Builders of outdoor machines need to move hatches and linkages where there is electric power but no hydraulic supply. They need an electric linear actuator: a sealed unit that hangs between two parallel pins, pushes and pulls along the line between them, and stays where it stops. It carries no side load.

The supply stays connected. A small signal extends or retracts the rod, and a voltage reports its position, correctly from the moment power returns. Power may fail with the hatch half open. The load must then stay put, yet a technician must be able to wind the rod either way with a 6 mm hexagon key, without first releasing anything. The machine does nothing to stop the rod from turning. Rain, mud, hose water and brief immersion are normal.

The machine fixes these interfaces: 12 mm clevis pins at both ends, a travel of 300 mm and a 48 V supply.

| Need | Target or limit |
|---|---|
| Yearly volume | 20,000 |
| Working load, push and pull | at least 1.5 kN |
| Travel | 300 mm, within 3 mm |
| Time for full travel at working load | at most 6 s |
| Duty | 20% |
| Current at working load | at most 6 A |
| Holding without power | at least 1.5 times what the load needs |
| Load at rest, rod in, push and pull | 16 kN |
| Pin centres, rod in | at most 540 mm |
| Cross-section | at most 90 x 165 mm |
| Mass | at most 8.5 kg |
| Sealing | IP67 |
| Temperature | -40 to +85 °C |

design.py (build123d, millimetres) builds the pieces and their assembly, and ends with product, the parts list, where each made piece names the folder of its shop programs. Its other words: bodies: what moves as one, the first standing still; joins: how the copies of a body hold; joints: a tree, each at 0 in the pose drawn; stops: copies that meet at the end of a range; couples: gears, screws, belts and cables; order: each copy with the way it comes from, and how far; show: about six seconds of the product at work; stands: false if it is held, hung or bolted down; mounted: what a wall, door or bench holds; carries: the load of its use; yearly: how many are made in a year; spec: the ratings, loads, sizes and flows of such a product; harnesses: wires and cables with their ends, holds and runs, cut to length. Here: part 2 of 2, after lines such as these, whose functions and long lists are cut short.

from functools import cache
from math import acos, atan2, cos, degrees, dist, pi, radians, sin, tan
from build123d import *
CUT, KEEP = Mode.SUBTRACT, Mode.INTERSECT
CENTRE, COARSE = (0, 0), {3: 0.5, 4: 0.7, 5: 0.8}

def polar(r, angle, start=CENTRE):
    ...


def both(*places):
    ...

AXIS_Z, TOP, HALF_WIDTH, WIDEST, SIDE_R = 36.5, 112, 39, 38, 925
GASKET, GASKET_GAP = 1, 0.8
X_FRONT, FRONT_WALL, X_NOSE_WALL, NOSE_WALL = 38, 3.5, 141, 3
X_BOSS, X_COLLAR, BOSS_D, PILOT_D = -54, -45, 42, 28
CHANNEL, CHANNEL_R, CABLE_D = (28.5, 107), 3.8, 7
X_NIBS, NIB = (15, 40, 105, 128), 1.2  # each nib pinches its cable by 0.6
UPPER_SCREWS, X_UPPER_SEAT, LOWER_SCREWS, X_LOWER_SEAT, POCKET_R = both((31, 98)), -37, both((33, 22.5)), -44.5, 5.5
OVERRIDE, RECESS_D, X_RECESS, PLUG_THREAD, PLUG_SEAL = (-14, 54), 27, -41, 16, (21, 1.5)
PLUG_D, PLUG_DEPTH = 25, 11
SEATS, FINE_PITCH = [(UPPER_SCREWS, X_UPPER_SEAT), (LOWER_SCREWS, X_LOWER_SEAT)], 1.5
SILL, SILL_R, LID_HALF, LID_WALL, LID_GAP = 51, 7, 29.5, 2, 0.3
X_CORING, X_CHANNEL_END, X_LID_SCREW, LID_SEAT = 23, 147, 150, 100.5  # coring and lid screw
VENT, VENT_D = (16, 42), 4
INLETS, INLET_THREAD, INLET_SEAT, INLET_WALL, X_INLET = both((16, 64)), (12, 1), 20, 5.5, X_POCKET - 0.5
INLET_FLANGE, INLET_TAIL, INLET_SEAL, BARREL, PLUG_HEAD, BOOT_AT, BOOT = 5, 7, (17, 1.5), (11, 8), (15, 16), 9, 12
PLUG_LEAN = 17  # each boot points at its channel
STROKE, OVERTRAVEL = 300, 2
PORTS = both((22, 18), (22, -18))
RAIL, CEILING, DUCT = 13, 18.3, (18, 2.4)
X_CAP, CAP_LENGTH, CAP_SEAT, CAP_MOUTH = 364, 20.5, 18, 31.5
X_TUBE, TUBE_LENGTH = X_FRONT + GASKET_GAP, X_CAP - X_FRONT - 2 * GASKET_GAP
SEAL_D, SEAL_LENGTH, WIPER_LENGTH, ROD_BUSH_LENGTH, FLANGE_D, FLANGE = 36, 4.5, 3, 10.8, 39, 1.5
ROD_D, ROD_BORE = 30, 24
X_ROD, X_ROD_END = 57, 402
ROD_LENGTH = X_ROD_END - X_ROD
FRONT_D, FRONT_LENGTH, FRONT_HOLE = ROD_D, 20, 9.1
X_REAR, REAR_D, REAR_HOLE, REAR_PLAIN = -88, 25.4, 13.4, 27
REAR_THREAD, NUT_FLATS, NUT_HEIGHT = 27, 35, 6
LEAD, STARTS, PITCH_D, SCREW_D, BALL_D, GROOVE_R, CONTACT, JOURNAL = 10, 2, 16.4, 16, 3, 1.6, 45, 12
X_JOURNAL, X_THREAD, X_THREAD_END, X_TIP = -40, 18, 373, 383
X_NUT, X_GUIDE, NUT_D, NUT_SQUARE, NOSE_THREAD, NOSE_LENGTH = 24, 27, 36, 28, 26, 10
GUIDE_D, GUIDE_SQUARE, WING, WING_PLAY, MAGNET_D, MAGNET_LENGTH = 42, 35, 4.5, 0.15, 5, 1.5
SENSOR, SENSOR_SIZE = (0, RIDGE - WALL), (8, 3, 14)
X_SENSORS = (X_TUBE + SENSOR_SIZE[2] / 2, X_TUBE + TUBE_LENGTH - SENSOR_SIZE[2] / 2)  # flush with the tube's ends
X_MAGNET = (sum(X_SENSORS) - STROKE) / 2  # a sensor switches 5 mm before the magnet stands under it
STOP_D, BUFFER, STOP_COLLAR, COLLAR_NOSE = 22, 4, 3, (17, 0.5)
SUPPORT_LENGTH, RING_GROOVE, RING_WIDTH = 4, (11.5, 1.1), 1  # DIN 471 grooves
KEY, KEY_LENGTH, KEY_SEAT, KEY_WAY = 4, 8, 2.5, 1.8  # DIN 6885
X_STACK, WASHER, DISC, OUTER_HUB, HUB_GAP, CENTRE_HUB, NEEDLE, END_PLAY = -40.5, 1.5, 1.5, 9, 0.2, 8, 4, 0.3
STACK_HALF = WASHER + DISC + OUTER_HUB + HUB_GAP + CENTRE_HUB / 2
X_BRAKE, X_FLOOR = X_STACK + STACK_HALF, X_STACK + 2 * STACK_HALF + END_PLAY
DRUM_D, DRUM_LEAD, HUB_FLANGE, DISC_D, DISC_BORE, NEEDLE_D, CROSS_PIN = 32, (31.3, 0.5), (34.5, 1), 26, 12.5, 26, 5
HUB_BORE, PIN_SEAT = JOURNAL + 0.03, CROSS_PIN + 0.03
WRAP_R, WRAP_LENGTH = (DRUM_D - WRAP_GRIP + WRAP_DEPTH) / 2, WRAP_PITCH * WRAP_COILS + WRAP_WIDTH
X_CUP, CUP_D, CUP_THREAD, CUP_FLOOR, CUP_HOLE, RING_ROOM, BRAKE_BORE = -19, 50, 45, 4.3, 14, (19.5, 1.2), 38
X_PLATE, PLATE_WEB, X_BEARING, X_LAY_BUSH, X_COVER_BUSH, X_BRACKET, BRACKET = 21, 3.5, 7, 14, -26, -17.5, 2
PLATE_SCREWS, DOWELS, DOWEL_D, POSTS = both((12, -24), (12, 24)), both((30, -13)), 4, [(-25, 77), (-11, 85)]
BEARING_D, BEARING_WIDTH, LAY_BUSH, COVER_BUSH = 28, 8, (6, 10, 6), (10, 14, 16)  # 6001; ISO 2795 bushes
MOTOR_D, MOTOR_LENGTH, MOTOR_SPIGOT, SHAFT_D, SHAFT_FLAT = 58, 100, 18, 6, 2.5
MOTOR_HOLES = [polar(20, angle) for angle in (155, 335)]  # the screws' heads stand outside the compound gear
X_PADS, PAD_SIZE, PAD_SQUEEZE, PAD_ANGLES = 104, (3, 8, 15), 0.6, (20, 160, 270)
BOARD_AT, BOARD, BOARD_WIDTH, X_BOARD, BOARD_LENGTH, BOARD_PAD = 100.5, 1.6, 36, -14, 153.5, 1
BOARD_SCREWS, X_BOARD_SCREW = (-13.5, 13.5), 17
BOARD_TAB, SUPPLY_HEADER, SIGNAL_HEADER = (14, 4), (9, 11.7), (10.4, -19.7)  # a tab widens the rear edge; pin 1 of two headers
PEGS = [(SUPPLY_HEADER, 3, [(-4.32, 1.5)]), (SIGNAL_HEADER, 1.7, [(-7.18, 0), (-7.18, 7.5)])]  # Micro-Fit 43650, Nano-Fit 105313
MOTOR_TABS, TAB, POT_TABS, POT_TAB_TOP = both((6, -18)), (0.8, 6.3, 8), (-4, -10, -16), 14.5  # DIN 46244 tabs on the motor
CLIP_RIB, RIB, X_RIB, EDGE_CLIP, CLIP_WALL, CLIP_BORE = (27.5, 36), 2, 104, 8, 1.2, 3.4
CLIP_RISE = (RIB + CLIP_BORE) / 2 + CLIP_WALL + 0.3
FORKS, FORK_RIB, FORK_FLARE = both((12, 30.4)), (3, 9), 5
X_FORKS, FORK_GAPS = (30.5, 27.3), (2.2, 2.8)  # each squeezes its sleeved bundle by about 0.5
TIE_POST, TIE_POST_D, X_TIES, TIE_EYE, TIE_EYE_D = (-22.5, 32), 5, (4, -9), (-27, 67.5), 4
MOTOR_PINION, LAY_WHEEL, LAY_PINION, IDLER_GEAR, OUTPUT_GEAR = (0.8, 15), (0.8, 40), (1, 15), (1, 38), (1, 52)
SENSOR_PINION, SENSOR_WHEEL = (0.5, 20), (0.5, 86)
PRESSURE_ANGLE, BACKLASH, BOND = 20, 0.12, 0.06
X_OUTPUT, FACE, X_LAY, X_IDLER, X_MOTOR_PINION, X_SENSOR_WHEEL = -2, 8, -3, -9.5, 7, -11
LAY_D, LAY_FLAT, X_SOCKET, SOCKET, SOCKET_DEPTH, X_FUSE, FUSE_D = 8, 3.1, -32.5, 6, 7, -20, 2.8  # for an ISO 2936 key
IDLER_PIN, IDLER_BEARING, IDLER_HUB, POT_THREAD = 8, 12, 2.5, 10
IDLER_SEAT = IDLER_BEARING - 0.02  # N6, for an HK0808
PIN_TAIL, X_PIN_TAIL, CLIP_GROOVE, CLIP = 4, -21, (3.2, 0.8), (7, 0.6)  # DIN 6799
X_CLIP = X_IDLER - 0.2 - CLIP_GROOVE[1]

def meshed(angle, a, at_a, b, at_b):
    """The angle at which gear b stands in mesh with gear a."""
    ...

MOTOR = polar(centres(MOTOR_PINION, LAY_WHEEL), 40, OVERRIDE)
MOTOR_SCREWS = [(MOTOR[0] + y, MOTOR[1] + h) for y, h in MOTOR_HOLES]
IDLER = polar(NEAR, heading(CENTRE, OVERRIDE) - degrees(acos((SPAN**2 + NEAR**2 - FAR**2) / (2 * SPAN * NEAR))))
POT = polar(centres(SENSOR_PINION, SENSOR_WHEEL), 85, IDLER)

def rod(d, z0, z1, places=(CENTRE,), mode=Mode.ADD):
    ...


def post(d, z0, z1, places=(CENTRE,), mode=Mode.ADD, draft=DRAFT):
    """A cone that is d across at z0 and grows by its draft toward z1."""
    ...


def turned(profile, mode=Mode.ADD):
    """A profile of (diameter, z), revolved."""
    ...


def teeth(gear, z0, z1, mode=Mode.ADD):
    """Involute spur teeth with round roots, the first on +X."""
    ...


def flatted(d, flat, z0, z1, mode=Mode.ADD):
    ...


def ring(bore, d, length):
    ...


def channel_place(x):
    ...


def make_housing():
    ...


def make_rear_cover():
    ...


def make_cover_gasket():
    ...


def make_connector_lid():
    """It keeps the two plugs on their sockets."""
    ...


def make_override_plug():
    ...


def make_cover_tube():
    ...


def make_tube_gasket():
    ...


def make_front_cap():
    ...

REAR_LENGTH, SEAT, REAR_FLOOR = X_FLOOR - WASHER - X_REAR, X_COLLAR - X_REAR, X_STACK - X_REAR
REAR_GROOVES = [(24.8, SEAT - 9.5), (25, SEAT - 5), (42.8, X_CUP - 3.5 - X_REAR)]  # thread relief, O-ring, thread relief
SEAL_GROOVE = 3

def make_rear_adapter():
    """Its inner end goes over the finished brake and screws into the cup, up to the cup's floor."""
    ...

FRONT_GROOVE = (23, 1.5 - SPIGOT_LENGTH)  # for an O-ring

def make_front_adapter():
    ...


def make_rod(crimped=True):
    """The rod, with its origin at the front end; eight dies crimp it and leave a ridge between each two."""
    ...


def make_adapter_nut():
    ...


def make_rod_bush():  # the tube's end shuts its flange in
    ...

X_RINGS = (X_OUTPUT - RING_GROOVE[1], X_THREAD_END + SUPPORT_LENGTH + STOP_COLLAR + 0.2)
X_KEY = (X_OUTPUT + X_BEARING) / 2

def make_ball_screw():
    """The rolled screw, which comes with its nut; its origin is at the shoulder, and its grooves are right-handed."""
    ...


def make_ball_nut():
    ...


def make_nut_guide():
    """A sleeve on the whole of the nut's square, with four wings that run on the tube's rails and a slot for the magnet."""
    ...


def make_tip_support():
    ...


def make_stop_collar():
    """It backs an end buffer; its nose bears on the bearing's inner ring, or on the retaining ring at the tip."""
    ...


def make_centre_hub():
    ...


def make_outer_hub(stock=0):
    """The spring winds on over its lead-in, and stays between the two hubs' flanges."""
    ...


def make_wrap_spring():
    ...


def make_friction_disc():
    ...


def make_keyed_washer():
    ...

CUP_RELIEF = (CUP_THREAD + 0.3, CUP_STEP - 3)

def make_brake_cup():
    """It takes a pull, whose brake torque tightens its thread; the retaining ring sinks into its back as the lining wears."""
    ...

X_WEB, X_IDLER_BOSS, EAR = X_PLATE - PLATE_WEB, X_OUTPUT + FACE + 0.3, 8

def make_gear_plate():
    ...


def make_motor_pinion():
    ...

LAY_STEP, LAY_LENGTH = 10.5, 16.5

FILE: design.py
def make_compound_gear():
    with BuildPart() as part:
        teeth(LAY_PINION, 0, LAY_STEP)
        teeth(LAY_WHEEL, LAY_STEP, LAY_LENGTH)
        flatted(LAY_D + BOND, LAY_FLAT + BOND / 2, 0, LAY_LENGTH, CUT)
    return part.part


IDLER_STEP = X_OUTPUT - X_IDLER


def make_idler_gear(seat=IDLER_SEAT):
    with BuildPart() as part:
        teeth(SENSOR_PINION, 0, IDLER_STEP - IDLER_HUB)
        rod(IDLER_BEARING + 4, IDLER_STEP - IDLER_HUB, IDLER_STEP)
        teeth(IDLER_GEAR, IDLER_STEP, IDLER_STEP + FACE)
        rod(PIN_TAIL + 0.5, 0, IDLER_STEP, mode=CUT)
        rod(seat, IDLER_STEP - 0.5, IDLER_STEP + FACE, mode=CUT)
    return part.part


def make_output_gear(bore=HUB_BORE):
    with BuildPart() as part:
        teeth(OUTPUT_GEAR, 0, FACE)
        rod(19.5, FACE, X_BEARING - X_OUTPUT)
        with BuildSketch():
            Circle(bore / 2)
            RectangleRounded(KEY + 0.05, JOURNAL / 2 + KEY_WAY, 0.25, align=(Align.CENTER, Align.MIN))
        extrude(amount=X_BEARING - X_OUTPUT, mode=CUT)
    return part.part


def make_sensor_wheel():
    with BuildPart() as part:
        teeth(SENSOR_WHEEL, 3, 5.5)
        post(SHAFT_D + 4.5, 0, 3)
        flatted(SHAFT_D - 0.1, SHAFT_FLAT, 0, 5.5, CUT)
    return part.part


X_LAY_COLLAR = X_COVER_BUSH + COVER_BUSH[2] + 0.4
SHAFT_PROFILE = [(9, X_SOCKET), (9.96, X_SOCKET + 0.5), (9.96, X_LAY_COLLAR), (12, X_LAY_COLLAR), (12, X_LAY), (LAY_D, X_LAY),
                 (LAY_D, X_LAY_BUSH - 1), (LAY_D - 0.4, X_LAY_BUSH - 0.2), (5.97, X_LAY_BUSH - 0.2), (5.97, X_PLATE - 1.5), (5, X_PLATE - 1)]


def make_override_shaft():
    """It carries the compound gear; its neck, inside the cover's bush, shears at 3.5 Nm, where the rated load asks 1."""
    with BuildPart() as part:
        turned([(0, X_SOCKET), *SHAFT_PROFILE, (0, X_PLATE - 1)])
        add(Pos(0, 0, X_FUSE) * ring(FUSE_D, 12, 2), mode=CUT)
        with Locations((0, LAY_FLAT, X_LAY)):
            Box(12, 5, 20, align=(Align.CENTER, Align.MIN, Align.MIN), mode=CUT)
        with BuildSketch(Plane.XY.offset(X_SOCKET)):
            RegularPolygon(SOCKET / 2 + 0.05, 6, major_radius=False)
        extrude(amount=SOCKET_DEPTH, mode=CUT)
        rod(SOCKET, X_SOCKET, X_SOCKET + SOCKET_DEPTH + 1.5, mode=CUT)
    return part.part


PIN_PROFILE = [(PIN_TAIL - 1, X_PIN_TAIL), (PIN_TAIL, X_PIN_TAIL + 1), (PIN_TAIL, X_OUTPUT - 0.3), (IDLER_PIN - 0.6, X_OUTPUT - 0.3),
               (IDLER_PIN, X_OUTPUT + 0.5), (IDLER_PIN, X_PLATE - 1), (IDLER_PIN - 0.6, X_PLATE)]


def make_idler_pin():
    """It is pressed in flush with the plate's motor face; its tail locates the potentiometer's bracket."""
    with BuildPart() as part:
        turned([(0, X_PIN_TAIL), *PIN_PROFILE, (0, X_PLATE)])
        add(Pos(0, 0, X_CLIP) * ring(CLIP_GROOVE[0], IDLER_PIN, CLIP_GROOVE[1]), mode=CUT)
    return part.part


BRACKET_OUTLINE = [(-33.5, 62), (-23, 62), (-17, 67.5), (2, 63), (IDLER[0] - 6, IDLER[1] - 7), (IDLER[0] + 6, IDLER[1] - 7),
                   (POT[0] + 10, POT[1] - 8), (POT[0] + 10, POT[1] + 9), (-12, 92), (-31, 82)]


def make_pot_bracket():
    with BuildPart() as part:
        with BuildSketch() as outline:
            Polygon(*BRACKET_OUTLINE, align=None)
            fillet(outline.vertices(), 5)
            with Locations(TIE_EYE):
                Circle(TIE_EYE_D / 2, mode=CUT)
            with Locations(POSTS):
                Circle(2.25, mode=CUT)
            with Locations(IDLER):
                Circle((PIN_TAIL + 0.05) / 2, mode=CUT)
            with Locations(POT):
                Circle(POT_THREAD / 2 + 0.05, mode=CUT)
        extrude(amount=BRACKET)
    return part.part


BOARD_OUTLINE = [(0, BOARD_WIDTH / 2), (0, -BOARD_WIDTH / 2 - BOARD_TAB[1]), (BOARD_TAB[0], -BOARD_WIDTH / 2 - BOARD_TAB[1]),
                 (sum(BOARD_TAB), -BOARD_WIDTH / 2), (BOARD_LENGTH, -BOARD_WIDTH / 2), (BOARD_LENGTH, BOARD_WIDTH / 2)]


def make_control_board():
    """Its length lies along X; the parts face the motor."""
    with BuildPart() as part:
        with BuildSketch():
            Polygon(*BOARD_OUTLINE, align=None)
            with Locations([(X_BOARD_SCREW - X_BOARD, y) for y in BOARD_SCREWS]):
                Circle(1.6, mode=CUT)
            for pin, d, pegs in PEGS:
                with Locations(pin), Locations(pegs):
                    Circle(d / 2, mode=CUT)
        extrude(amount=BOARD)
    return part.part


# Bought parts

def make_motor():
    with BuildPart() as part:
        rod(MOTOR_D, 0, MOTOR_LENGTH)
        chamfer(part.edges().filter_by(GeomType.CIRCLE), 1.5)
        rod(MOTOR_SPIGOT - 0.03, -2.5, 0)
        rod(SHAFT_D + 0.06, -3, 30, mode=CUT)
        rod(4, 0, 11, MOTOR_HOLES, CUT)
        with Locations([(*place, MOTOR_LENGTH + TAB[2] / 2) for place in MOTOR_TABS]):
            Box(*TAB)
    return part.part


def make_motor_pad():
    thick, wide, long = PAD_SIZE
    with BuildPart() as part:
        add(ring(MOTOR_D, MOTOR_D + 2 * thick, long))
        Box(MOTOR_D, wide, long, align=(Align.MIN, Align.CENTER, Align.MIN), mode=KEEP)
    return part.part


def make_flatted_shaft(flat, length):
    with BuildPart() as part:
        flatted(SHAFT_D, SHAFT_FLAT, 0, flat)
        rod(SHAFT_D, flat, length)
    return part.part


def make_potentiometer():
    with BuildPart() as part:
        rod(22, -19, 0)
        rod(POT_THREAD, 0, 8)
        rod(SHAFT_D + 0.06, -10, 8, mode=CUT)
        with Locations([(0, POT_TAB_TOP, z) for z in POT_TABS]):
            Box(2.5, 5, 0.5, align=(Align.CENTER, Align.MAX, Align.CENTER))
    return part.part


def make_end_sensor():
    with BuildPart() as part:
        Box(*SENSOR_SIZE, align=(Align.CENTER, Align.MAX, Align.CENTER))
    return part.part


def make_panel_socket():
    with BuildPart() as part:
        rod(INLET_SEAT - 0.5, 0, INLET_FLANGE / 2)
        with BuildSketch(Plane.XY.offset(INLET_FLANGE / 2)):
            RegularPolygon(8, 6, major_radius=False)
        extrude(amount=INLET_FLANGE / 2)
        rod(INLET_SEAL[0], 0, INLET_SEAL[1], mode=CUT)
        rod(INLET_THREAD[0], -INLET_TAIL, INLET_FLANGE)
        rod(BARREL[0], INLET_FLANGE, INLET_FLANGE + BARREL[1])
    return part.part


def make_angled_plug():
    with BuildPart() as part:
        rod(PLUG_HEAD[0], 0, PLUG_HEAD[1])
        fillet(part.edges().sort_by(Axis.Z)[-1], 1)
        with BuildSketch(Plane((0, 0, BOOT_AT), z_dir=(0, 1, 0))):
            Circle(CABLE_D / 2 + 1)
        extrude(amount=BOOT)
        rod(BARREL[0] - 0.5, 0, BARREL[1], mode=CUT)
    return part.part


def make_lead_clip():
    """Its jaws bite on the edge of a rib; the sleeved leads snap into its ring from above."""
    with BuildPart() as part:
        with BuildSketch(Plane.XY.offset(-CLIP_WALL)):
            RectangleRounded(EDGE_CLIP, RIB + 2 * CLIP_WALL, 0.5)
            with Locations((0, CLIP_RISE)):
                Circle(CLIP_BORE / 2 + CLIP_WALL)
                Circle(CLIP_BORE / 2, mode=CUT)
                Rectangle(CLIP_BORE / 2, CLIP_BORE, align=(Align.CENTER, Align.MIN), mode=CUT)
        extrude(amount=EDGE_CLIP)
        Box(EDGE_CLIP, RIB, EDGE_CLIP, align=(Align.CENTER, Align.CENTER, Align.MIN), mode=CUT)
    return part.part


def make_board_pad():
    """A channel on the board's front edge."""
    with BuildPart() as part:
        with Locations((0, 0, BOARD_PAD)):
            Box(14, BOARD + 2 * BOARD_PAD, 4, align=(Align.CENTER, Align.CENTER, Align.MAX))
        chamfer(part.edges().filter_by(Axis.X).group_by(Axis.Z)[-1], 0.6)
        Box(14, BOARD, 4, align=(Align.CENTER, Align.CENTER, Align.MAX), mode=CUT)
    return part.part


def make_rod_seal():
    with BuildPart() as part:
        turned([(ROD_D - 0.6, 0), (ROD_D + 1.6, 0), (ROD_D + 3, SEAL_LENGTH / 2), (SEAL_D - 1.6, 0), (SEAL_D + 0.5, 0),
                (SEAL_D, SEAL_LENGTH), (ROD_D + 0.6, SEAL_LENGTH)])
    return part.part


def make_rod_wiper():
    """Its lip reaches through the cap's mouth."""
    edge = WIPER_LENGTH + CAP_LENGTH - CAP_SEAT
    with BuildPart() as part:
        turned([(ROD_D + 0.6, 0), (SEAL_D + 0.3, 0), (SEAL_D, WIPER_LENGTH), (CAP_MOUTH, WIPER_LENGTH), (ROD_D + 0.6, edge),
                (ROD_D - 0.6, edge)])
    return part.part


def make_e_clip():
    with BuildPart() as part:
        add(ring(CLIP_GROOVE[0], *CLIP))
        Box(CLIP[0], 0.8 * CLIP_GROOVE[0], 2, align=(Align.MIN, Align.CENTER, Align.CENTER), mode=CUT)
    return part.part


def make_retaining_ring():
    with BuildPart() as part:
        with BuildSketch():
            with Locations((0, 0.4)):
                Circle(7.5)
            with Locations(both((2.2, -7.2))):
                Circle(1.7)
                Circle(0.8, mode=CUT)
            Circle(RING_GROOVE[0] / 2, mode=CUT)
            Rectangle(0.8, 10, align=(Align.CENTER, Align.MAX), mode=CUT)
        extrude(amount=RING_WIDTH)
    return part.part


def make_key():
    with BuildPart() as part:
        Box(KEY, KEY, KEY_LENGTH, align=(Align.CENTER, Align.MIN, Align.CENTER))
    return part.part


def make_pin(d, length):
    with BuildPart() as part:
        rod(d, 0, length)
        chamfer(part.edges().filter_by(GeomType.CIRCLE), min(d, length) / 10)
    return part.part


def make_o_ring(bore):
    with BuildPart() as part:
        Torus(bore / 2 + 1, 1)
    return part.part


def make_pot_nut():
    with BuildPart() as part:
        with BuildSketch():
            RegularPolygon(8, 6, major_radius=False)
            Circle(POT_THREAD / 2, mode=CUT)
        extrude(amount=5)
    return part.part


def make_socket_screw(d, length):
    with BuildPart() as part:
        rod(d, -length, 0)
        rod(1.5 * d + 1, 0, d)
        with BuildSketch(Plane.XY.offset(d)):
            RegularPolygon((d - 1) / 2, 6, major_radius=False)
        extrude(amount=-0.55 * d, mode=CUT)
    return part.part


def make_pan_screw(d, length):
    head, high = {3: (5.6, 2.4), 5: (9.5, 3.7)}[d]
    with BuildPart() as part:
        rod(head, 0, high)
        fillet(part.edges().sort_by(Axis.Z)[-1], 0.55 * high)
        rod(d, -length, 0)
        with BuildSketch(Plane.XY.offset(high)):
            Circle(0.45 * d)
            with PolarLocations(0.48 * d, 6, 30):
                Circle(0.16 * d, mode=CUT)
        extrude(amount=-0.5 * high, mode=CUT)
    return part.part


def point(x, place=CENTRE):
    return [x, place[0], AXIS_Z + place[1]]


def at(x, place=CENTRE, turn=0, way=1):
    """Sets a piece on an axis, facing forward (way 1) or back (-1)."""
    return Location(Plane(point(x, place), x_dir=(0, 1, 0), z_dir=(way, 0, 0))) * Rot(0, 0, turn)


IDLER_TURN = meshed(0, OUTPUT_GEAR, CENTRE, IDLER_GEAR, IDLER)
LAY_TURN = meshed(IDLER_TURN, IDLER_GEAR, IDLER, LAY_PINION, OVERRIDE)
MOTOR_TURN = meshed(LAY_TURN, LAY_WHEEL, OVERRIDE, MOTOR_PINION, MOTOR)
POT_TURN = meshed(IDLER_TURN, SENSOR_PINION, IDLER, SENSOR_WHEEL, POT)
X_POT, X_WIPER, SQUEEZE = X_BRACKET - BRACKET, X_CAP + CAP_SEAT - WIPER_LENGTH, (GASKET - GASKET_GAP) / 2
X_PLUGS, X_TAILS = X_INLET + INLET_FLANGE, X_INLET - INLET_TAIL

if __name__ == "__main__":
    ways = (1, -1)
    assembly = Compound(children=[
        at(0) * make_housing(),  # Housing-1
        at(0) * make_rear_cover(),  # Rear cover-1
        at(SQUEEZE - GASKET) * make_cover_gasket(),  # Cover gasket-1
        *[at(X_UPPER_SEAT, p, way=-1) * make_pan_screw(5, 50) for p in UPPER_SCREWS],  # Upper cover screw
        *[at(X_LOWER_SEAT, p, way=-1) * make_pan_screw(5, 55) for p in LOWER_SCREWS],  # Lower cover screw
        at(X_RECESS, OVERRIDE) * make_override_plug(),  # Override plug-1
        at(X_RECESS + PLUG_SEAL[1] / 2, OVERRIDE) * make_o_ring(PLUG_THREAD),  # Plug O-ring-1
        at(X_REAR) * make_rear_adapter(),  # Rear adapter-1
        at(X_REAR + REAR_GROOVES[1][1] + SEAL_GROOVE / 2) * make_o_ring(REAR_GROOVES[1][0]),  # Rear O-ring-1
        at(X_BOSS - NUT_HEIGHT) * make_adapter_nut(),  # Adapter nut-1
        at(0) * make_connector_lid(),  # Connector lid-1
        Pos(point(X_LID_SCREW, (0, LID_SEAT + LID_WALL))) * make_pan_screw(3, 8),  # Lid screw-1
        at(X_INLET, INLETS[0]) * make_panel_socket(),  # Power socket-1

        at(X_INLET, INLETS[1]) * make_panel_socket(),  # Signal socket-1
        *[at(X_INLET + INLET_SEAL[1] / 2, p) * make_o_ring(INLET_THREAD[0]) for p in INLETS],  # Socket O-ring
        at(X_PLUGS, INLETS[0], PLUG_LEAN) * make_angled_plug(),  # Power plug-1
        at(X_PLUGS, INLETS[1], -PLUG_LEAN) * make_angled_plug(),  # Signal plug-1
        at(X_NOSE_WALL, VENT, way=-1) * ring(0.5, 12, 0.4),  # Membrane vent-1
        *[at(X_RIB, p) * make_lead_clip() for p in both(CLIP_RIB)],  # Lead clip
        at(X_TUBE) * make_cover_tube(),  # Cover tube-1
        *[at(x - SQUEEZE) * make_tube_gasket() for x in (X_FRONT, X_CAP - GASKET_GAP)],  # Tube gasket
        *[at(X_FRONT - FRONT_WALL, p, way=-1) * make_socket_screw(5, 16) for p in PORTS],  # Tube screw
        *[at(x, SENSOR) * make_end_sensor() for x in X_SENSORS],  # End sensor
        at(X_CAP) * make_front_cap(),  # Front cap-1
        *[at(X_CAP + CAP_SEAT, p) * make_pan_screw(5, 30) for p in PORTS],  # Cap screw
        at(X_WIPER) * make_rod_wiper(),  # Rod wiper-1
        at(X_WIPER - SEAL_LENGTH) * make_rod_seal(),  # Rod seal-1
        at(X_CAP - GASKET_GAP) * make_rod_bush(),  # Rod bush-1
        at(X_ROD_END) * make_rod(),  # Rod-1
        at(X_ROD_END) * make_front_adapter(),  # Front adapter-1
        at(X_ROD_END + FRONT_GROOVE[1] + SEAL_GROOVE / 2) * make_o_ring(FRONT_GROOVE[0]),  # Front O-ring-1
        at(X_NUT) * make_ball_nut(),  # Ball nut-1
        at(X_GUIDE) * make_nut_guide(),  # Nut guide-1
        Pos(point(X_MAGNET, (0, NUT_SQUARE / 2))) * make_pin(MAGNET_D, MAGNET_LENGTH),  # Magnet-1
        at(X_THREAD) * make_ball_screw(),  # Ball screw-1
        *[at(x) * ring(SCREW_D - 0.5, STOP_D, BUFFER) for x in (X_THREAD, X_THREAD_END - BUFFER)],  # End buffer
        *[at(x, way=w) * make_stop_collar() for x, w in ((X_THREAD, -1), (X_THREAD_END + SUPPORT_LENGTH, 1))],  # Stop collar
        at(X_THREAD_END) * make_tip_support(),  # Tip support-1
        *[at(x + 0.05) * make_retaining_ring() for x in X_RINGS],  # Retaining ring
        at(X_KEY, (0, JOURNAL / 2 - KEY_SEAT)) * make_key(),  # Key-1
        at(X_OUTPUT) * make_output_gear(),  # Output gear-1
        at(X_BEARING) * ring(JOURNAL, 17.1, BEARING_WIDTH),  # Bearing inner ring-1
        at(X_BEARING) * ring(17.7, BEARING_D, BEARING_WIDTH),  # Bearing outer ring-1
        at(X_CUP) * make_brake_cup(),  # Brake cup-1
        at(X_BRAKE) * make_centre_hub(),  # Centre hub-1
        at(X_BRAKE, (-15, 0)) * Rot(0, 90, 0) * make_pin(CROSS_PIN, 30),  # Cross pin-1
        *[at(X_BRAKE + w * CENTRE_HUB / 2, way=w) * ring(JOURNAL + 0.1, NEEDLE_D, NEEDLE) for w in ways],  # Thrust bearing
        *[at(X_BRAKE + w * (CENTRE_HUB / 2 + HUB_GAP), way=w) * make_outer_hub() for w in ways],  # Outer hub
        *[at(X_BRAKE + w * (STACK_HALF - WASHER - DISC), way=w) * make_friction_disc() for w in ways],  # Friction disc
        *[at(x - w * WASHER, way=w) * make_keyed_washer() for x, w in zip((X_FLOOR, X_STACK), ways)],  # Keyed washer
        at(X_BRAKE - WRAP_LENGTH / 2) * make_wrap_spring(),  # Wrap spring-1
        at(0) * make_gear_plate(),  # Gear plate-1
        *[at(-7, p) * make_pin(DOWEL_D, 35) for p in DOWELS],  # Dowel
        *[at(X_WEB, p, way=-1) * make_socket_screw(4, 12) for p in PLATE_SCREWS + MOTOR_SCREWS],  # Plate screw
        *[at(X_POT, p, way=-1) * make_socket_screw(4, 12) for p in POSTS],  # Plate screw
        at(X_PLATE, MOTOR) * make_motor(),  # Motor-1
        *[at(X_PADS, MOTOR, angle) * make_motor_pad() for angle in PAD_ANGLES],  # Motor pad
        at(X_MOTOR_PINION, MOTOR, MOTOR_TURN) * make_flatted_shaft(FACE, 43.9),  # Motor shaft-1
        at(X_MOTOR_PINION, MOTOR, MOTOR_TURN) * make_motor_pinion(),  # Motor pinion-1
        at(0, OVERRIDE, LAY_TURN) * make_override_shaft(),  # Override shaft-1
        at(X_LAY, OVERRIDE, LAY_TURN) * make_compound_gear(),  # Compound gear-1
        at(X_LAY_BUSH, OVERRIDE) * ring(*LAY_BUSH),  # Plate bush-1
        at(X_COVER_BUSH, OVERRIDE) * ring(*COVER_BUSH),  # Cover bush-1
        at(X_IDLER, IDLER, IDLER_TURN) * make_idler_gear(),  # Idler gear-1
        at(X_OUTPUT, IDLER) * ring(IDLER_PIN + 0.03, IDLER_BEARING, FACE),  # Idler bearing-1
        at(0, IDLER) * make_idler_pin(),  # Idler pin-1
        at(X_CLIP + 0.1, IDLER) * make_e_clip(),  # Idler clip-1
        at(X_POT) * make_pot_bracket(),  # Pot bracket-1
        at(X_POT, POT) * make_potentiometer(),  # Potentiometer-1
        at(X_SENSOR_WHEEL + 5.5, POT, 180 - POT_TURN, -1) * make_flatted_shaft(5.5, 23.9),  # Potentiometer shaft-1
        at(X_BRACKET, POT) * make_pot_nut(),  # Pot nut-1
        at(X_SENSOR_WHEEL, POT, POT_TURN) * make_sensor_wheel(),  # Sensor wheel-1
        Pos(point(X_BOARD, (0, BOARD_AT + BOARD))) * Rot(180, 0, 0) * make_control_board(),  # Control board-1
        *[Pos(point(X_BOARD_SCREW, (y, BOARD_AT + BOARD))) * make_pan_screw(3, 8) for y in BOARD_SCREWS],  # Board screw
        at(X_BOARD + BOARD_LENGTH, (0, BOARD_AT + BOARD / 2)) * make_board_pad(),  # Board pad-1
    ])


def made(name, material, finish, **more):
    return {name: {"folder": name.lower().replace(" ", "_"), "material": material, "finish": finish, **more}}


def bought(name, what, material, finish, **more):
    return {name: {"bought": what, "material": material, "finish": finish, **more}}


def thread(male, d, pitch, z0, z1, place=CENTRE):
    return {"male": male, "d": d, "pitch": pitch, "from": [*place, z0], "to": [*place, z1]}


def pan_screw(name, length):
    return bought(name, f"ISO14583 M5x{length} hexalobular pan head screw, A2, with sealing thread lock", "stainless steel 304", "stainless steel",
                  threads=[thread(True, 5, 0.8, 0, -length)])


def connector(name, poles):
    return {**bought(f"{name} socket", f"keyed panel socket M12 x 1, positionable, with potted leads, {poles}, IP67", "PA6-GF30", "black plastic",
                     threads=[thread(True, *INLET_THREAD, 0, -INLET_TAIL)]),
            **bought(f"{name} plug", f"keyed push-on angled plug, moulded on its cable, {poles}, IP67", "rubber PU", "black rubber")}


def copies(name, first, last):
    return [f"{name}-{k}" for k in range(first, last + 1)]


def hinge(name, place, ratio, **more):
    """A shaft that turns ratio times for each turn of the screw."""
    ends = sorted(-travel / LEAD * 360 * ratio for travel in TRAVEL)
    return {"name": name, "type": "hinge", "on": "frame", "moves": name, "at": point(0, place), "axis": FORWARD, "range": ends, **more}


def put(names, way, travel):
    return {"put": names if isinstance(names, list) else [names], "from": way, "travel": travel}


FORWARD, BACK, UP, SIDE = [1, 0, 0], [-1, 0, 0], [0, 0, 1], [0, -1, 0]
TRAVEL = [-OVERTRAVEL, STROKE + OVERTRAVEL]
IDLER_RATIO, LAY_RATIO = -OUTPUT_GEAR[1] / IDLER_GEAR[1], OUTPUT_GEAR[1] / LAY_PINION[1]
MOTOR_RATIO, POT_RATIO = -LAY_RATIO * LAY_WHEEL[1] / MOTOR_PINION[1], -IDLER_RATIO * SENSOR_PINION[1] / SENSOR_WHEEL[1]
PAINT, STAINLESS = "#4a4b4d paint", "stainless steel"
MOTOR_TYPE = "brushed DC motor 48 V 150 W, 0.45 Nm and 4.5 A at 3250 rpm, 25% duty, with suppressor and two flat tabs"
SCREW_TYPE = "rolled ball screw 16 x 10 ISO 3408 T7, two starts, hardened and polished, machined ends, with its matched nut, C0 22 kN"


# Wiring. No wire crosses a joint; all that lies inside the housing is PTFE wire

BRACKET_ON, MOTOR_AMPS, DUCT_AT, DUCT_SIDE = "Plate screw-8", 4.5, SENSOR[1] - DUCT[1] / 2, 6
# Net, colour and amps from pin 1 on, alike in cable, socket and header
POWER = [("RETURN", "black", MOTOR_AMPS), ("VIN", "red", MOTOR_AMPS)]
SIGNALS = [("COMMON", "white", 0.005), ("RETRACT_IN", "brown", 0.002), ("EXTEND_IN", "green", 0.002), ("POS_OUT", "yellow", 0.001)]
LOOPS = [[(-24, -28.5, 107), (-55, -26, 102), (-82, -17, 86), (-95, 0, 57), (-86, 20, 29), (-60, 42, 2), (-30, 62, -17), (10, 78, -32)],
         [(-24, 28.5, 107), (-50, 30, 102), (-66, 35, 86), (-71, 43, 61), (-61, 55, 36), (-40, 68, 15), (-10, 84, -6), (30, 100, -32)]]


def spot(x, y, h):
    return point(x, (y, h))


def header(ref, **more):
    """A latched plug on the board's rear edge, in the open until the cover goes on."""
    return {"board": "Control board-1", "ref": ref, "after": BRACKET_ON, **more}


def lead(unit, x, place):
    return {"on": unit, "by": "lead", "at": point(x, place), "out": BACK, "row": SIDE}


def pigtail(size, poles):
    return [[net, f"socket.{pin}", f"board.{pin}", f"{size} PTFE {colour}", amps] for pin, (net, colour, amps) in enumerate(poles, 1)]


def clip(side):
    y, h = both(CLIP_RIB)[side]
    return {"by": f"Lead clip-{side + 1}", "at": spot(X_RIB - CLIP_WALL + EDGE_CLIP / 2, y, h + CLIP_RISE), "along": BACK}


def fork(side, **more):
    return {"by": "Housing-1", "at": point(X_FORKS[side], FORKS[side]), "along": SIDE, **more}


def ties(d, angle, x, y):
    """Where a bundle, d across, lies in the three heat-stabilised ties that all share: two on the post, one at the bracket's eye."""
    place = polar((TIE_POST_D + d) / 2 + 0.2, angle, TIE_POST)
    return {**{f"post{k}": {"tie": "Gear plate-1", "at": point(station, place), "along": BACK, "after": "Plate screw-4"}
               for k, station in enumerate(X_TIES, 1)},
            "eye": {"tie": "Pot bracket-1", "at": spot(x, y, TIE_EYE[1]), "along": UP, "after": BRACKET_ON}}


def cable(name, side, kind, poles, tail, **rating):
    """From its plug under the lid along a channel, where four nibs relieve the strain; the installer ties its tail to the machine."""
    way, loop = 2 * side - 1, [spot(*place) for place in LOOPS[side]]
    lean = 90 - way * PLUG_LEAN
    return {"name": f"{name} cable", "after": f"{name} plug-1",
            "ends": {"plug": {"on": f"{name} socket-1", "drawn": f"{name} plug-1", "by": f"push-pull {len(poles)}", **rating,
                              "at": point(X_PLUGS + BOOT_AT, polar(BOOT, lean, INLETS[side])), "out": [0, *polar(1, lean)]},
                     "machine": {"by": "open", "at": loop[-1], "out": [a - b for a, b in zip(*loop[-2:])]}},
            "holds": {f"nib{k}": {"by": "Housing-1", "at": spot(x, way * (channel_place(x)[0] + NIB / 2), channel_place(x)[1]), "along": BACK}
                      for k, x in enumerate(X_NIBS[::-1], 1)},
            "runs": [["plug", 48, "nib1", 23, "nib2", 65, "nib3", 25, "nib4", tail, *loop[:-1], "machine"]],
            "cables": [{"kind": kind, "d": CABLE_D, "from": "plug", "to": "machine",
                        "cores": [[net, str(pin), str(pin), colour, amps] for pin, (net, colour, amps) in enumerate(poles, 1)]}]}


HARNESSES = [
    # The plug goes in while the board lies flat on the bench; the flags go on before the drive enters the housing
    {"name": "Motor leads", "after": "Board pad-1",
     "ends": {"board": {"board": "Control board-1", "ref": "J2"},
              **{tab: {"on": "Motor-1", "by": "flag 6.3", "out": UP, "after": "Board screw-2",
                       "at": spot(X_PLATE + MOTOR_LENGTH + TAB[2] / 2 + 1, MOTOR[0] + y, MOTOR[1] + h + TAB[1] / 2)}
                 for tab, (y, h) in zip("ab", MOTOR_TABS)}},
     "runs": [["board", 31, spot(131, -5, 70), "a"], ["board", 32, spot(132, 5, 70), "b"]],
     "wires": [["MOTOR_A", "board.1", "a.1", "AWG16 PTFE red", MOTOR_AMPS], ["MOTOR_B", "board.2", "b.1", "AWG16 PTFE blue", MOTOR_AMPS]]},
    # The sockets' crimped leads pass the M12 holes, and then click into their housings; the clips keep them out of the motor's way
    {"name": "Supply leads", "after": "Power socket-1",
     "ends": {"socket": lead("Power socket-1", X_TAILS, INLETS[0]), "board": header("J1", fitted_in_place=True, amps=8.5)},  # 43030 contacts on AWG18
     "holds": {"clip": clip(0), **ties(4, 143, -21.6, -28.2)},
     "runs": [{"via": ["socket", 44, spot(127, -22, 54), spot(118, -27.5, 42), "clip", 103.5, spot(22, -29, 37),
                       "post1", 13, "post2", 41, spot(-21, -29, 48), "eye"], "cover": "sleeve"},
              ["eye", 46, spot(-30, -25, 82), spot(-31, -15, 94), "board"]],
     "wires": pigtail("AWG18", POWER)},
    {"name": "Signal leads", "after": "Signal socket-1",
     "ends": {"socket": lead("Signal socket-1", X_TAILS, INLETS[1]), "board": header("J3", fitted_in_place=True)},
     "holds": {"clip": clip(1), "fork": fork(1), **ties(3.4, 192, -24.6, -30.3)},
     "runs": [{"via": ["socket", 44, spot(127, 22, 54), spot(118, 27.5, 42), "clip", 90, spot(38, 26, 31),
                       "fork", 59, point(X_FORKS[1], FORKS[0]), spot(21, -29, 32),
                       "post1", 13, "post2", 47, spot(-24, -30, 46), "eye"], "cover": "grey sleeve"},
              ["eye", 72, spot(-33, -21, 83), spot(-36, 6, 96), "board"]],
     "wires": pigtail("AWG22", SIGNALS)},
    # The front sensor's leads are drawn through the tube's duct, and pass beside the rear sensor
    {"name": "Sensor leads", "after": "End sensor-2",
     "ends": {"rear": lead("End sensor-1", X_TUBE, (0, DUCT_AT)), "front": lead("End sensor-2", X_SENSORS[1] - SENSOR_SIZE[2] / 2, (0, DUCT_AT)),
              "board": header("J4", fitted_in_place=True)},
     "holds": {"fork": fork(0, after="Tube screw-4"), **ties(2.7, 235, -21, -31.5)},
     "runs": [["rear", 20, spot(32, -2, 25), "fork"],
              {"via": ["front", 335, spot(330, DUCT_SIDE, DUCT_AT), spot(60, DUCT_SIDE, DUCT_AT), spot(37, 5.2, DUCT_AT), spot(31, 0, 27), "fork"],
               "in": "Cover tube-1"},
              {"via": ["fork", 40, spot(22, -28.5, 28.5), "post1", 13, "post2", 49, spot(-21, -32, 44), "eye"], "cover": "sleeve"},
              ["eye", 52, spot(-28, -20, 82), spot(-27, -6, 95), "board"]],
     "wires": [["END_IN", "rear.1", "board.1", "AWG26 PTFE brown", 0.014], ["GND", "rear.2", "board.2", "AWG26 PTFE blue", 0.014],
               ["GND", "front.2", "board.3", "AWG26 PTFE blue", 0.014], ["END_OUT", "front.1", "board.4", "AWG26 PTFE brown", 0.014]]},
    # Soldered and sleeved on the bench; the rearmost lug is the wiper
    {"name": "Pot leads", "after": "Sensor wheel-1",
     "ends": {"pot": {"on": "Potentiometer-1", "by": "solder", "at": spot(X_POT + POT_TABS[1], POT[0], POT[1] + POT_TAB_TOP), "out": UP,
                      "row": BACK, "pitch": POT_TABS[0] - POT_TABS[1]},
              "board": header("J5")},
     "runs": [["pot", 27, spot(-28, 8, 95), "board"]],
     "wires": [["GND", "pot.1", "board.3", "AWG26 PTFE black", 0.001], ["+5V", "pot.2", "board.1", "AWG26 PTFE red", 0.001],
               ["POS", "pot.3", "board.2", "AWG26 PTFE green", 0.001]]},
    cable("Power", 0, "2x1.5 PUR cable", POWER, 304, amps=12, mm2=1.5),
    cable("Signal", 1, "4x0.75 PUR cable", SIGNALS, 267, amps=4, mm2=0.75),
]

product = {
    "name": "Electric linear actuator",
    "yearly": 20000,
    "pieces": {
        **made("Housing", "zinc", PAINT, threads=[thread(False, *INLET_THREAD, X_INLET - INLET_WALL, X_INLET, p) for p in INLETS]),
        **made("Rear cover", "zinc", PAINT, threads=[thread(False, PLUG_THREAD, FINE_PITCH, X_RECESS, X_RECESS + PLUG_DEPTH, OVERRIDE)]),
        **made("Front cap", "zinc", PAINT),
        **made("Gear plate", "zinc", "zinc"),
        **made("Cover tube", "aluminium 6063-T6", "#4a4b4d anodised"),
        **made("Cover gasket", "rubber EPDM", "grey rubber"),
        **made("Tube gasket", "rubber EPDM", "grey rubber"),
        **made("Connector lid", "ASA", "#3a3b3d plastic"),
        **made("Override plug", "PA6-GF30", "black plastic", threads=[thread(True, PLUG_THREAD, FINE_PITCH, 0, 8)]),
        **made("Rear adapter", "stainless steel 303", STAINLESS, threads=[thread(True, REAR_THREAD, FINE_PITCH, REAR_PLAIN, SEAT - 9.5),
                                                                          thread(True, CUP_THREAD, FINE_PITCH, X_CUP - X_REAR, REAR_LENGTH)]),
        **made("Adapter nut", "sintered stainless steel", STAINLESS, threads=[thread(False, REAR_THREAD, FINE_PITCH, 0, NUT_HEIGHT)]),
        **made("Front adapter", "stainless steel 303", STAINLESS),
        **made("Rod", "stainless steel 304", STAINLESS, set=True,
               threads=[thread(False, NOSE_THREAD, FINE_PITCH, -ROD_LENGTH, NOSE_LENGTH + 1 - ROD_LENGTH)]),
        **made("Rod bush", "acetal (POM)", "white plastic"),
        **made("Nut guide", "acetal (POM)", "white plastic"),
        **made("Tip support", "PA6", "white plastic"),
        **made("Stop collar", "sintered steel", "steel"),
        **made("Brake cup", "alloy steel 42CrMo4", "blackened steel", threads=[thread(False, CUP_THREAD, FINE_PITCH, 0, CUP_RELIEF[1])]),
        **made("Centre hub", "case-hardening steel 16MnCr5", "steel"),
        **made("Outer hub", "sintered steel", "steel"),
        **made("Wrap spring", "spring steel", "steel", flexible=True),
        **made("Friction disc", "bakelite", "brown plastic"),  # a graphite-filled phenolic lining for steady slip, friction 0.28
        **made("Keyed washer", "steel DC01", "steel"),
        **made("Motor pinion", "sintered steel", "steel"),
        **made("Compound gear", "sintered steel", "steel"),
        **made("Idler gear", "sintered steel", "steel"),
        **made("Output gear", "sintered steel", "steel"),
        **made("Override shaft", "steel C45", "steel"),
        **made("Idler pin", "case-hardening steel 16MnCr5", "steel"),
        **made("Sensor wheel", "acetal (POM)", "white plastic"),
        **made("Pot bracket", "galvanised steel DX51D", "zinc steel"),
        **made("Control board", "FR4", "green plastic"),
        **bought("Motor", MOTOR_TYPE, "steel", "zinc steel", grams=1300, threads=[thread(False, 4, 0.7, 0, 11, p) for p in MOTOR_HOLES]),
        **bought("Motor shaft", MOTOR_TYPE, "steel", "steel"),
        **bought("Ball screw", SCREW_TYPE, "hardened shaft steel", "steel"),
        **bought("Ball nut", SCREW_TYPE, "steel", "steel",
                 threads=[thread(True, NOSE_THREAD, FINE_PITCH, X_ROD - X_NUT, X_ROD - X_NUT + NOSE_LENGTH)]),
        **bought("Potentiometer", "ten-turn potentiometer 10 kOhm", "plastic", "blue plastic", grams=17,
                 threads=[thread(True, POT_THREAD, 0.75, 0, 8)]),
        **bought("Potentiometer shaft", "ten-turn potentiometer 10 kOhm", "brass", "brass"),
        **bought("End sensor", "unipolar two-wire Hall sensor 14 x 8 x 3, 6 mT, with two PTFE leads", "plastic", "black plastic", grams=2),
        **bought("Thrust bearing", "needle thrust bearing AXK1226 with two AS1226 washers", "steel", "steel"),
        **bought("Plate bush", "sintered bronze bush ISO 2795 6 x 10 x 6", "sintered bronze", "bronze"),
        **bought("Cover bush", "sintered bronze bush ISO 2795 10 x 14 x 16", "sintered bronze", "bronze"),
        **bought("Rod seal", "U-cup rod seal 30 x 36 x 4.5, PU", "rubber PU", "black rubber"),
        **bought("Rod wiper", "rod wiper 30 x 36 x 5.5, PU", "rubber PU", "black rubber"),
        **bought("End buffer", "polyurethane washer 15.5 x 22 x 4, 95 Shore A", "rubber PU", "black rubber"),
        **bought("Idler bearing", "drawn cup needle bearing HK0808, 8 x 12 x 8", "steel", "steel"),
        **connector("Power", "2 poles, 12 A, 250 V"),
        **connector("Signal", "4 poles, 4 A, 250 V"),
        **bought("Membrane vent", "self-adhesive membrane vent, 12 mm", "PET", "white plastic"),
        **bought("Retaining ring", "retaining ring DIN 471 12 x 1", "spring steel", "blackened steel", flexible=True),
        **bought("Key", "parallel key DIN 6885 B 4 x 4 x 8, hardened and tempered", "alloy steel 42CrMo4", "steel"),
        **bought("Cross pin", "hardened dowel pin ISO 8734 5 x 30", "bearing steel 100Cr6", "steel"),
        **bought("Lead clip", "edge clip for a 1 to 3 mm rib and a 3.4 to 4.5 mm bundle, heat-stabilised nylon with steel claws", "PA6", "black plastic",
                 flexible=True),
        **bought("Motor pad", "self-adhesive silicone pad 15 x 8 x 3", "silicone", "black rubber"),
        **bought("Board pad", "self-adhesive silicone edge channel, 14 mm long", "silicone", "black rubber"),
        **pan_screw("Upper cover screw", 50),
        **pan_screw("Lower cover screw", 55),
        **pan_screw("Cap screw", 30),
        "Tube screw": {"bought": "ISO4762 M5x16"},  # with a thread lock that also seals the tube's ports
        "Plate screw": {"bought": "ISO4762 M4x12"},  # with thread lock
        "Board screw": {"bought": "ISO7045 M3x8"},  # with thread lock
        "Lid screw": {"bought": "ISO7045 M3x8", "material": "stainless steel 304"},
        "Pot nut": {"bought": "ISO4035 M10x0.75"},
        "Dowel": {"bought": "ISO2338 4x35"},
        "Magnet": {"bought": "MAGNET 5x1.5"},
        "Idler clip": {"bought": "DIN6799 3.2"},
        "Bearing inner ring": {"bought": "BEARING 6001"},
        "Bearing outer ring": {"bought": "BEARING 6001"},
        "Plug O-ring": {"bought": "ORING 16x2"},
        "Rear O-ring": {"bought": "ORING 25x2"},
        "Front O-ring": {"bought": "ORING 23x2"},
        "Socket O-ring": {"bought": "ORING 12x2"},
    },
    "bodies": {
        "frame": ["Housing-1"],
        "motor": ["Motor shaft-1", "Motor pinion-1"],
        "override": ["Override shaft-1", "Compound gear-1"],
        "idler": ["Idler gear-1", "Idler bearing-1"],
        "feedback": ["Potentiometer shaft-1", "Sensor wheel-1"],
        "screw": ["Ball screw-1", "Output gear-1", "Key-1", "Bearing inner ring-1", "Tip support-1", "Centre hub-1", "Cross pin-1",
                  *copies("Retaining ring", 1, 2), *copies("End buffer", 1, 2), *copies("Stop collar", 1, 2),
                  "Wrap spring-1", *copies("Thrust bearing", 1, 2), *copies("Outer hub", 1, 2)],
        "rod": ["Rod-1", "Ball nut-1", "Nut guide-1", "Magnet-1", "Front adapter-1", "Front O-ring-1"],
    },
    # The threads of rod, brake cup and adapter nut are locked with adhesive
    "joins": [
        ["Rod-1", "Front adapter-1", "crimp"], ["Bearing inner ring-1", "Ball screw-1", "press"],
        # The spring grips one way and overruns the other
        ["Wrap spring-1", "Centre hub-1", "clamp"], *[["Wrap spring-1", hub, "clamp"] for hub in copies("Outer hub", 1, 2)],
        ["Motor pinion-1", "Motor shaft-1", "glue"], ["Compound gear-1", "Override shaft-1", "glue"], ["Tip support-1", "Ball screw-1", "press"],
        ["Sensor wheel-1", "Potentiometer shaft-1", "press"], ["Cover bush-1", "Rear cover-1", "press"],
        *[[name, "Gear plate-1", "press"] for name in ("Plate bush-1", "Idler pin-1", "Dowel-1", "Dowel-2")],  # the pin is also bonded
        *[[name, "Cover tube-1", "glue"] for name in copies("End sensor", 1, 2)], ["Membrane vent-1", "Housing-1", "glue"],
        *[[name, "Motor-1", "glue"] for name in copies("Motor pad", 1, 3)], *[[name, "Ball screw-1", "press"] for name in copies("End buffer", 1, 2)],
        ["Keyed washer-1", "Brake cup-1", "glue"], ["Keyed washer-2", "Rear adapter-1", "glue"], ["Magnet-1", "Ball nut-1", "glue"],
        ["Board pad-1", "Control board-1", "glue"], ["Rod bush-1", "Front cap-1", "press"], ["Idler bearing-1", "Idler gear-1", "press"],
        ["Power plug-1", "Power socket-1", "press"], ["Signal plug-1", "Signal socket-1", "press"],
        *[[name, "Housing-1", "clamp"] for name in copies("Lead clip", 1, 2)],
    ],
    "joints": [
        hinge("motor", MOTOR, MOTOR_RATIO), hinge("override", OVERRIDE, LAY_RATIO), hinge("idler", IDLER, IDLER_RATIO),
        hinge("feedback", POT, POT_RATIO),
        hinge("screw", CENTRE, 1, holds_by=["Friction disc-2", "Outer hub-2"]),  # under a pull the front pair holds
        {"name": "rod", "type": "slide", "on": "frame", "moves": "rod", "at": point(X_ROD), "axis": FORWARD, "range": TRAVEL},
    ],
    "stops": [{"joint": "rod", "at": TRAVEL[0], "between": ["Ball nut-1", "End buffer-1"]},
              {"joint": "rod", "at": TRAVEL[1], "between": ["Ball nut-1", "End buffer-2"]}],
    "couples": [
        {"follows": "override", "drive": "motor", "ratio": LAY_RATIO / MOTOR_RATIO, "between": ["Compound gear-1", "Motor pinion-1"]},
        {"follows": "idler", "drive": "override", "ratio": IDLER_RATIO / LAY_RATIO, "between": ["Idler gear-1", "Compound gear-1"]},
        {"follows": "screw", "drive": "idler", "ratio": 1 / IDLER_RATIO, "between": ["Output gear-1", "Idler gear-1"]},
        {"follows": "feedback", "drive": "idler", "ratio": POT_RATIO / IDLER_RATIO, "between": ["Sensor wheel-1", "Idler gear-1"]},
        {"follows": "rod", "drive": "screw", "ratio": -LEAD / 360, "between": ["Ball nut-1", "Ball screw-1"]},
    ],
    "harnesses": HARNESSES,
    "order": [
        {"put": ["Housing-1"]},
        put(["Membrane vent-1", *copies("Lead clip", 1, 2)], BACK, 160),
        {"group": "tube", "steps": [{"put": ["Cover tube-1"]}, put("End sensor-2", FORWARD, 50), put("End sensor-1", BACK, 40)]},
        put("Tube gasket-1", FORWARD, 160),
        put("@tube", FORWARD, 160),
        put(copies("Tube screw", 1, 4), BACK, 70),
        put(copies("Socket O-ring", 1, 2), FORWARD, 50),
        put(["Power socket-1", "Signal socket-1"], FORWARD, 50),  # screwed in while their leads still hang free
        {"group": "drive", "steps": [
            {"put": ["Gear plate-1"]}, put(["Plate bush-1", "Idler pin-1", "Dowel-1", "Dowel-2"], BACK, 60),
            {"group": "motor", "steps": [{"put": ["Motor-1", "Motor shaft-1"]}, put("Motor pinion-1", BACK, 20),
                                         put(copies("Motor pad", 1, 3), FORWARD, 30)]},
            put("@motor", FORWARD, 30), put(copies("Plate screw", 5, 6), BACK, 60),
            {"group": "board", "steps": [{"put": ["Control board-1"]}, put("Board pad-1", FORWARD, 10)]},
            put("@board", UP, 30), put(copies("Board screw", 1, 2), UP, 20)]},
        put("@drive", BACK, 160),
        put(copies("Plate screw", 1, 4), BACK, 60),
        {"group": "spindle", "steps": [
            {"put": ["Ball screw-1", "Ball nut-1"]},
            *[put(name, FORWARD, 360) for name in ("Nut guide-1", "Magnet-1")],
            *[put(name, FORWARD, 20) for name in ("End buffer-2", "Tip support-1", "Stop collar-2", "Retaining ring-2")],
            put("Rod-1", FORWARD, 340)]},
        put("@spindle", FORWARD, 420),
        *[put(name, BACK, 70) for name in ("End buffer-1", "Stop collar-1", ["Bearing inner ring-1", "Bearing outer ring-1"])],
        {"put": ["Key-1"], "path": [[0, 0, 4], [-50, 0, 0]]},
        {"group": "layshaft", "steps": [{"put": ["Override shaft-1"]}, put("Compound gear-1", FORWARD, 30)]},
        {"group": "idler", "steps": [{"put": ["Idler gear-1"]}, put("Idler bearing-1", FORWARD, 20)]},
        *[put(name, BACK, 60) for name in ("Output gear-1", "Retaining ring-1", "@layshaft", "@idler")],
        put("Idler clip-1", SIDE, 10),

        {"group": "cup", "steps": [{"put": ["Brake cup-1"]}, put("Keyed washer-1", BACK, 20)]},
        *[put(name, BACK, 60) for name in ("@cup", "Friction disc-1", "Outer hub-1", "Thrust bearing-1", "Centre hub-1")],
        put("Cross pin-1", SIDE, 60),
        {"group": "mount", "steps": [{"put": ["Rear adapter-1"]}, put("Keyed washer-2", FORWARD, 40), put("Rear O-ring-1", BACK, 50)]},
        # The drums stand clear of the cup: the spring, and then the rear hub, are twisted on the way that opens the coils
        *[put(name, BACK, 60) for name in ("Wrap spring-1", "Thrust bearing-2", "Outer hub-2", "Friction disc-2", "@mount")],
        {"group": "feedback", "steps": [{"put": ["Pot bracket-1"]}, put(["Potentiometer-1", "Potentiometer shaft-1"], BACK, 30),
                                        put("Pot nut-1", FORWARD, 20), put("Sensor wheel-1", FORWARD, 20)]},
        put("@feedback", BACK, 60),
        put(copies("Plate screw", 7, 8), BACK, 40),
        put("Cover gasket-1", BACK, 100),
        {"group": "cover", "steps": [{"put": ["Rear cover-1"]}, put("Cover bush-1", FORWARD, 30)]},
        put("@cover", BACK, 100),
        put(copies("Upper cover screw", 1, 2) + copies("Lower cover screw", 1, 2), BACK, 70),
        *[put(name, BACK, 50) for name in ("Adapter nut-1", "Plug O-ring-1", "Override plug-1")],
        put("Tube gasket-2", FORWARD, 70),
        {"group": "cap", "steps": [{"put": ["Front cap-1"]}, *[put(name, BACK, 30) for name in ("Rod wiper-1", "Rod seal-1", "Rod bush-1")]]},
        put("@cap", FORWARD, 70),
        put(copies("Cap screw", 1, 4), FORWARD, 50),
        {"group": "eye", "steps": [{"put": ["Front adapter-1"]}, put("Front O-ring-1", BACK, 20)]},
        put("@eye", FORWARD, 30),  # crimped with the rod run out, its hole parallel to the rear one
        put(["Power plug-1", "Signal plug-1"], FORWARD, 40),
        put("Connector lid-1", UP, 70),
        put("Lid screw-1", UP, 30),
    ],
    "show": [{"move": {"motor": -MOTOR_RATIO * STROKE / LEAD * 360}, "seconds": 4.3, "steady": True},
             {"move": {"motor": 0}, "seconds": 4.3, "steady": True}],
    "stands": False,
    "mounted": ["Rear adapter-1"],
    "carries": [{"on": ["Front adapter-1"], "newtons": 1700, "way": BACK}],
    "spec": {
        "size": [510, 78, 149], "grams": 7300, "volts": 48, "watts": 215, "ip": 67, "use": "vehicle, outdoor", "celsius": [-40, 85],
        "mates": [["Rear adapter-1", "clevis pin 12"], ["Front adapter-1", "clevis pin 12"], ["Override shaft-1", "hex key 6"]],
        "work": [{"drive": "motor", "by": "motor", "out": "rod", "travel": STROKE, "newtons": 1700, "rated": 450}],
        "loads": [{"on": "Front adapter-1", "newtons": 18000, "way": way, "at": point(X_ROD_END + FRONT_HOLE)} for way in (BACK, FORWARD)],
    },
}
